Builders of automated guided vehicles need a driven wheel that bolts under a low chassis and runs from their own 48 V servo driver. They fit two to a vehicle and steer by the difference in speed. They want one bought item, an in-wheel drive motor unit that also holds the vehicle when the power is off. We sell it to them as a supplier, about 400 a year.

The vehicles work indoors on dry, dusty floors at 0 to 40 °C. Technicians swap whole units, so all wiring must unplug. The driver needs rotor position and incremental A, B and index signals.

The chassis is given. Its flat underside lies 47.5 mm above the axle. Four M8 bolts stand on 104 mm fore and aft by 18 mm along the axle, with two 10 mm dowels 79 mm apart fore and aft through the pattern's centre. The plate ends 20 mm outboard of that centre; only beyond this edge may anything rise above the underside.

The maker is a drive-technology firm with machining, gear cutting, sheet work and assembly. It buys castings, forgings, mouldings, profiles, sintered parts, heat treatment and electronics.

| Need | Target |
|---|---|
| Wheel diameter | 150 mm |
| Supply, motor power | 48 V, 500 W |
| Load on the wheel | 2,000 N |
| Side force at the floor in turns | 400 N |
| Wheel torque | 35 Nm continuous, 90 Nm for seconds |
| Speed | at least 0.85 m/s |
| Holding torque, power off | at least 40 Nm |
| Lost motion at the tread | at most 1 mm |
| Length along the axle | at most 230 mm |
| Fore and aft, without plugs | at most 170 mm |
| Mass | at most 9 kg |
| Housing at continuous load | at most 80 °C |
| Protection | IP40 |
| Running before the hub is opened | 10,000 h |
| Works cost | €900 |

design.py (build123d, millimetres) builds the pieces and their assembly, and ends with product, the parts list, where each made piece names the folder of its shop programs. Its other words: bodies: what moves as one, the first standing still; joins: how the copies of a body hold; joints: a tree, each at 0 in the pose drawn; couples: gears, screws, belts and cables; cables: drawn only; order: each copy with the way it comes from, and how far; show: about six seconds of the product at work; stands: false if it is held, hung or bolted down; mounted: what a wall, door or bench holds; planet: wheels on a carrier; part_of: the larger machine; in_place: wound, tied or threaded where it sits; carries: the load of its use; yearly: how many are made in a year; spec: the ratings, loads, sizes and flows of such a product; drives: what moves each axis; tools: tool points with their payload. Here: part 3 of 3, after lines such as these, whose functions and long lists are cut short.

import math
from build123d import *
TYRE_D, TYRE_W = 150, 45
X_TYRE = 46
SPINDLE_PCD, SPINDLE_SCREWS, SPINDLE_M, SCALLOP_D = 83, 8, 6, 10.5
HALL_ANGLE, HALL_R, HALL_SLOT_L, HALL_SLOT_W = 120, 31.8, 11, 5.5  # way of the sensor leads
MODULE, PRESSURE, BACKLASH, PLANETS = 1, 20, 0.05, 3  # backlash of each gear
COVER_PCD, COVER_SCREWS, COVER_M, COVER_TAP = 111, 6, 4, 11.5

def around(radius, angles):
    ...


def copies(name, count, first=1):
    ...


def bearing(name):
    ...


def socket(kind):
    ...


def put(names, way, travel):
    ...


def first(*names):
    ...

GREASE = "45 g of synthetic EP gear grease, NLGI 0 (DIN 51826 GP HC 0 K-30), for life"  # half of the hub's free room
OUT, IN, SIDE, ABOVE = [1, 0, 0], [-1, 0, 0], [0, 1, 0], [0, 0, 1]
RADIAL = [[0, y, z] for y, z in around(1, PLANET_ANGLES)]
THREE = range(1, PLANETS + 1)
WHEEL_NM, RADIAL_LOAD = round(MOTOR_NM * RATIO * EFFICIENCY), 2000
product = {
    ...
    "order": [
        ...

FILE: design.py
        {"group": "carrier", "steps": [
            first("Carrier-1"), put(copies("Planet pin", PLANETS), IN, 25), put("@output sun", IN, 12), put("Sun circlip-1", OUT, 18), put("Carrier washer-1", IN, 25), put("Thrust washer-1", OUT, 20),
            put(copies("Input washer", PLANETS), OUT, 15), *[put(f"@input planet {k}", OUT, 15) for k in THREE], put(copies("Input washer", PLANETS, PLANETS + 1), OUT, 6),
            put("Thrust plate-1", OUT, 6), put(copies("Pin circlip", PLANETS), OUT, 5)]},
        {"group": "cover", "steps": [first("Hub cover-1"), put("Thrust washer-2", IN, 15)]},
        {"group": "magnet", "steps": [first("Magnet holder-1"), put("Encoder magnet-1", IN, 6)]},
        {"group": "stator", "steps": [first("Stator stack-1", "Stator coils-1", "Hall ring-1"), put("Thermistor-1", [0, *around(1, [HALL_ANGLE])[0]], 10)]},
        {"group": "flange", "steps": [first("Motor flange-1"), put(bearing("Front"), OUT, 15), put("Flange circlip-1", OUT, 10)]},
        {"group": "rotor", "steps": [
            first("Motor shaft-1"), put("Rotor-1", IN, 85), put(bearing("Rear"), IN, 45), put("@flange", OUT, 45), put("Brake key-1", SIDE, 20)]},
        {"group": "shield", "steps": [first("Rear shield-1"), put("Wave washer-1", OUT, 15)]},
        {"group": "plate", "steps": [first("Shield plate-1"), put(copies("Standoff", 3), OUT, 10), put(copies("Board dowel", 2), IN, 10)]},
        {"group": "outlet", "steps": [first("Cable outlet-1"), put(socket("Signal"), SIDE, 15)]},
        {"group": "motor", "steps": [
            first("Motor frame-1"), put("@stator", IN, 50),  # the frame is heated to 150 C for this
            put("@rotor", OUT, 95), put(copies("Frame screw", 4), OUT, 25),
            put("@shield", IN, 45), put(copies("Frame screw", 4, 5), IN, 25), put(["Brake body-1", "Brake armature-1", "Brake disc-1"], IN, 30), put("Brake circlip-1", IN, 15),
            put("@magnet", IN, 15), put("@plate", IN, 15), put(copies("Brake screw", 3), IN, 40), put("Sensor board-1", IN, 10), put(copies("Board screw", 3), IN, 10),
            put("Brake housing-1", IN, 45), put("@outlet", SIDE, 25), put(copies("Outlet screw", 2), SIDE, 25), put(socket("Power"), SIDE, 25), put(copies("Socket screw", 4), SIDE, 30),
            put("Rear cap-1", IN, 15), put(copies("Cap screw", 4), IN, 55),  # before the cap goes on, the leads are plugged in and the encoder is zeroed
            put("@input shaft", OUT, 30), put("Collar screw-1", ABOVE, 25)]},
        first("Spindle-1"), put("Input seal-1", IN, 30), put("Spindle dowel-1", IN, 25),
        *[put(f"@output planet {k}", RADIAL[k - 1], 50) for k in THREE], put(copies("Output pin", PLANETS), OUT, 40),
        put("@wheel", OUT, 60), put("Bearing shim-1", OUT, 15), put("Clamp ring-1", OUT, 15), put(copies("Clamp screw", 2 * PLANETS), OUT, 20),  # bearings, needles and seal lips go in greased
        put("@carrier", OUT, 45), put("Input sun-1", OUT, 15), put("Case O-ring-1", OUT, 20), put("Input ring-1", OUT, 20), put("Cover O-ring-1", OUT, 15),
        put("@cover", OUT, 15), put(copies("Cover screw", COVER_SCREWS), OUT, 20),
        put("Bracket-1", IN, 20), put(copies("Spindle screw", SPINDLE_SCREWS), IN, 55), put("@motor", IN, 110), put(copies("Motor screw", 4), IN, 130),
        put(copies("Grease plug", 2), OUT, 15),  # the hub is filled with its GREASE through these ports, and they are shut with thread sealant
    ],
    "show": [{"move": {"wheel": 360}, "seconds": 3}, {"move": {"wheel": 270}, "seconds": 1.2}, {"move": {"wheel": 0}, "seconds": 2}],
    "carries": [{"on": ["Tyre-1"], "newtons": RADIAL_LOAD, "way": [0, 0, 1]}],
    "spec": {
        "grams": 8000,
        "volts": 48, "watts": 500,
        "ip": 40,
        "lubricant": GREASE,
        "loads": [{"on": "Tyre-1", "newtons": RADIAL_LOAD, "way": [0, 0, 1], "at": [X_TYRE + TYRE_W / 2, 0, 0]}, {"joint": "wheel", "newton_metres": WHEEL_NM}],
    },
}
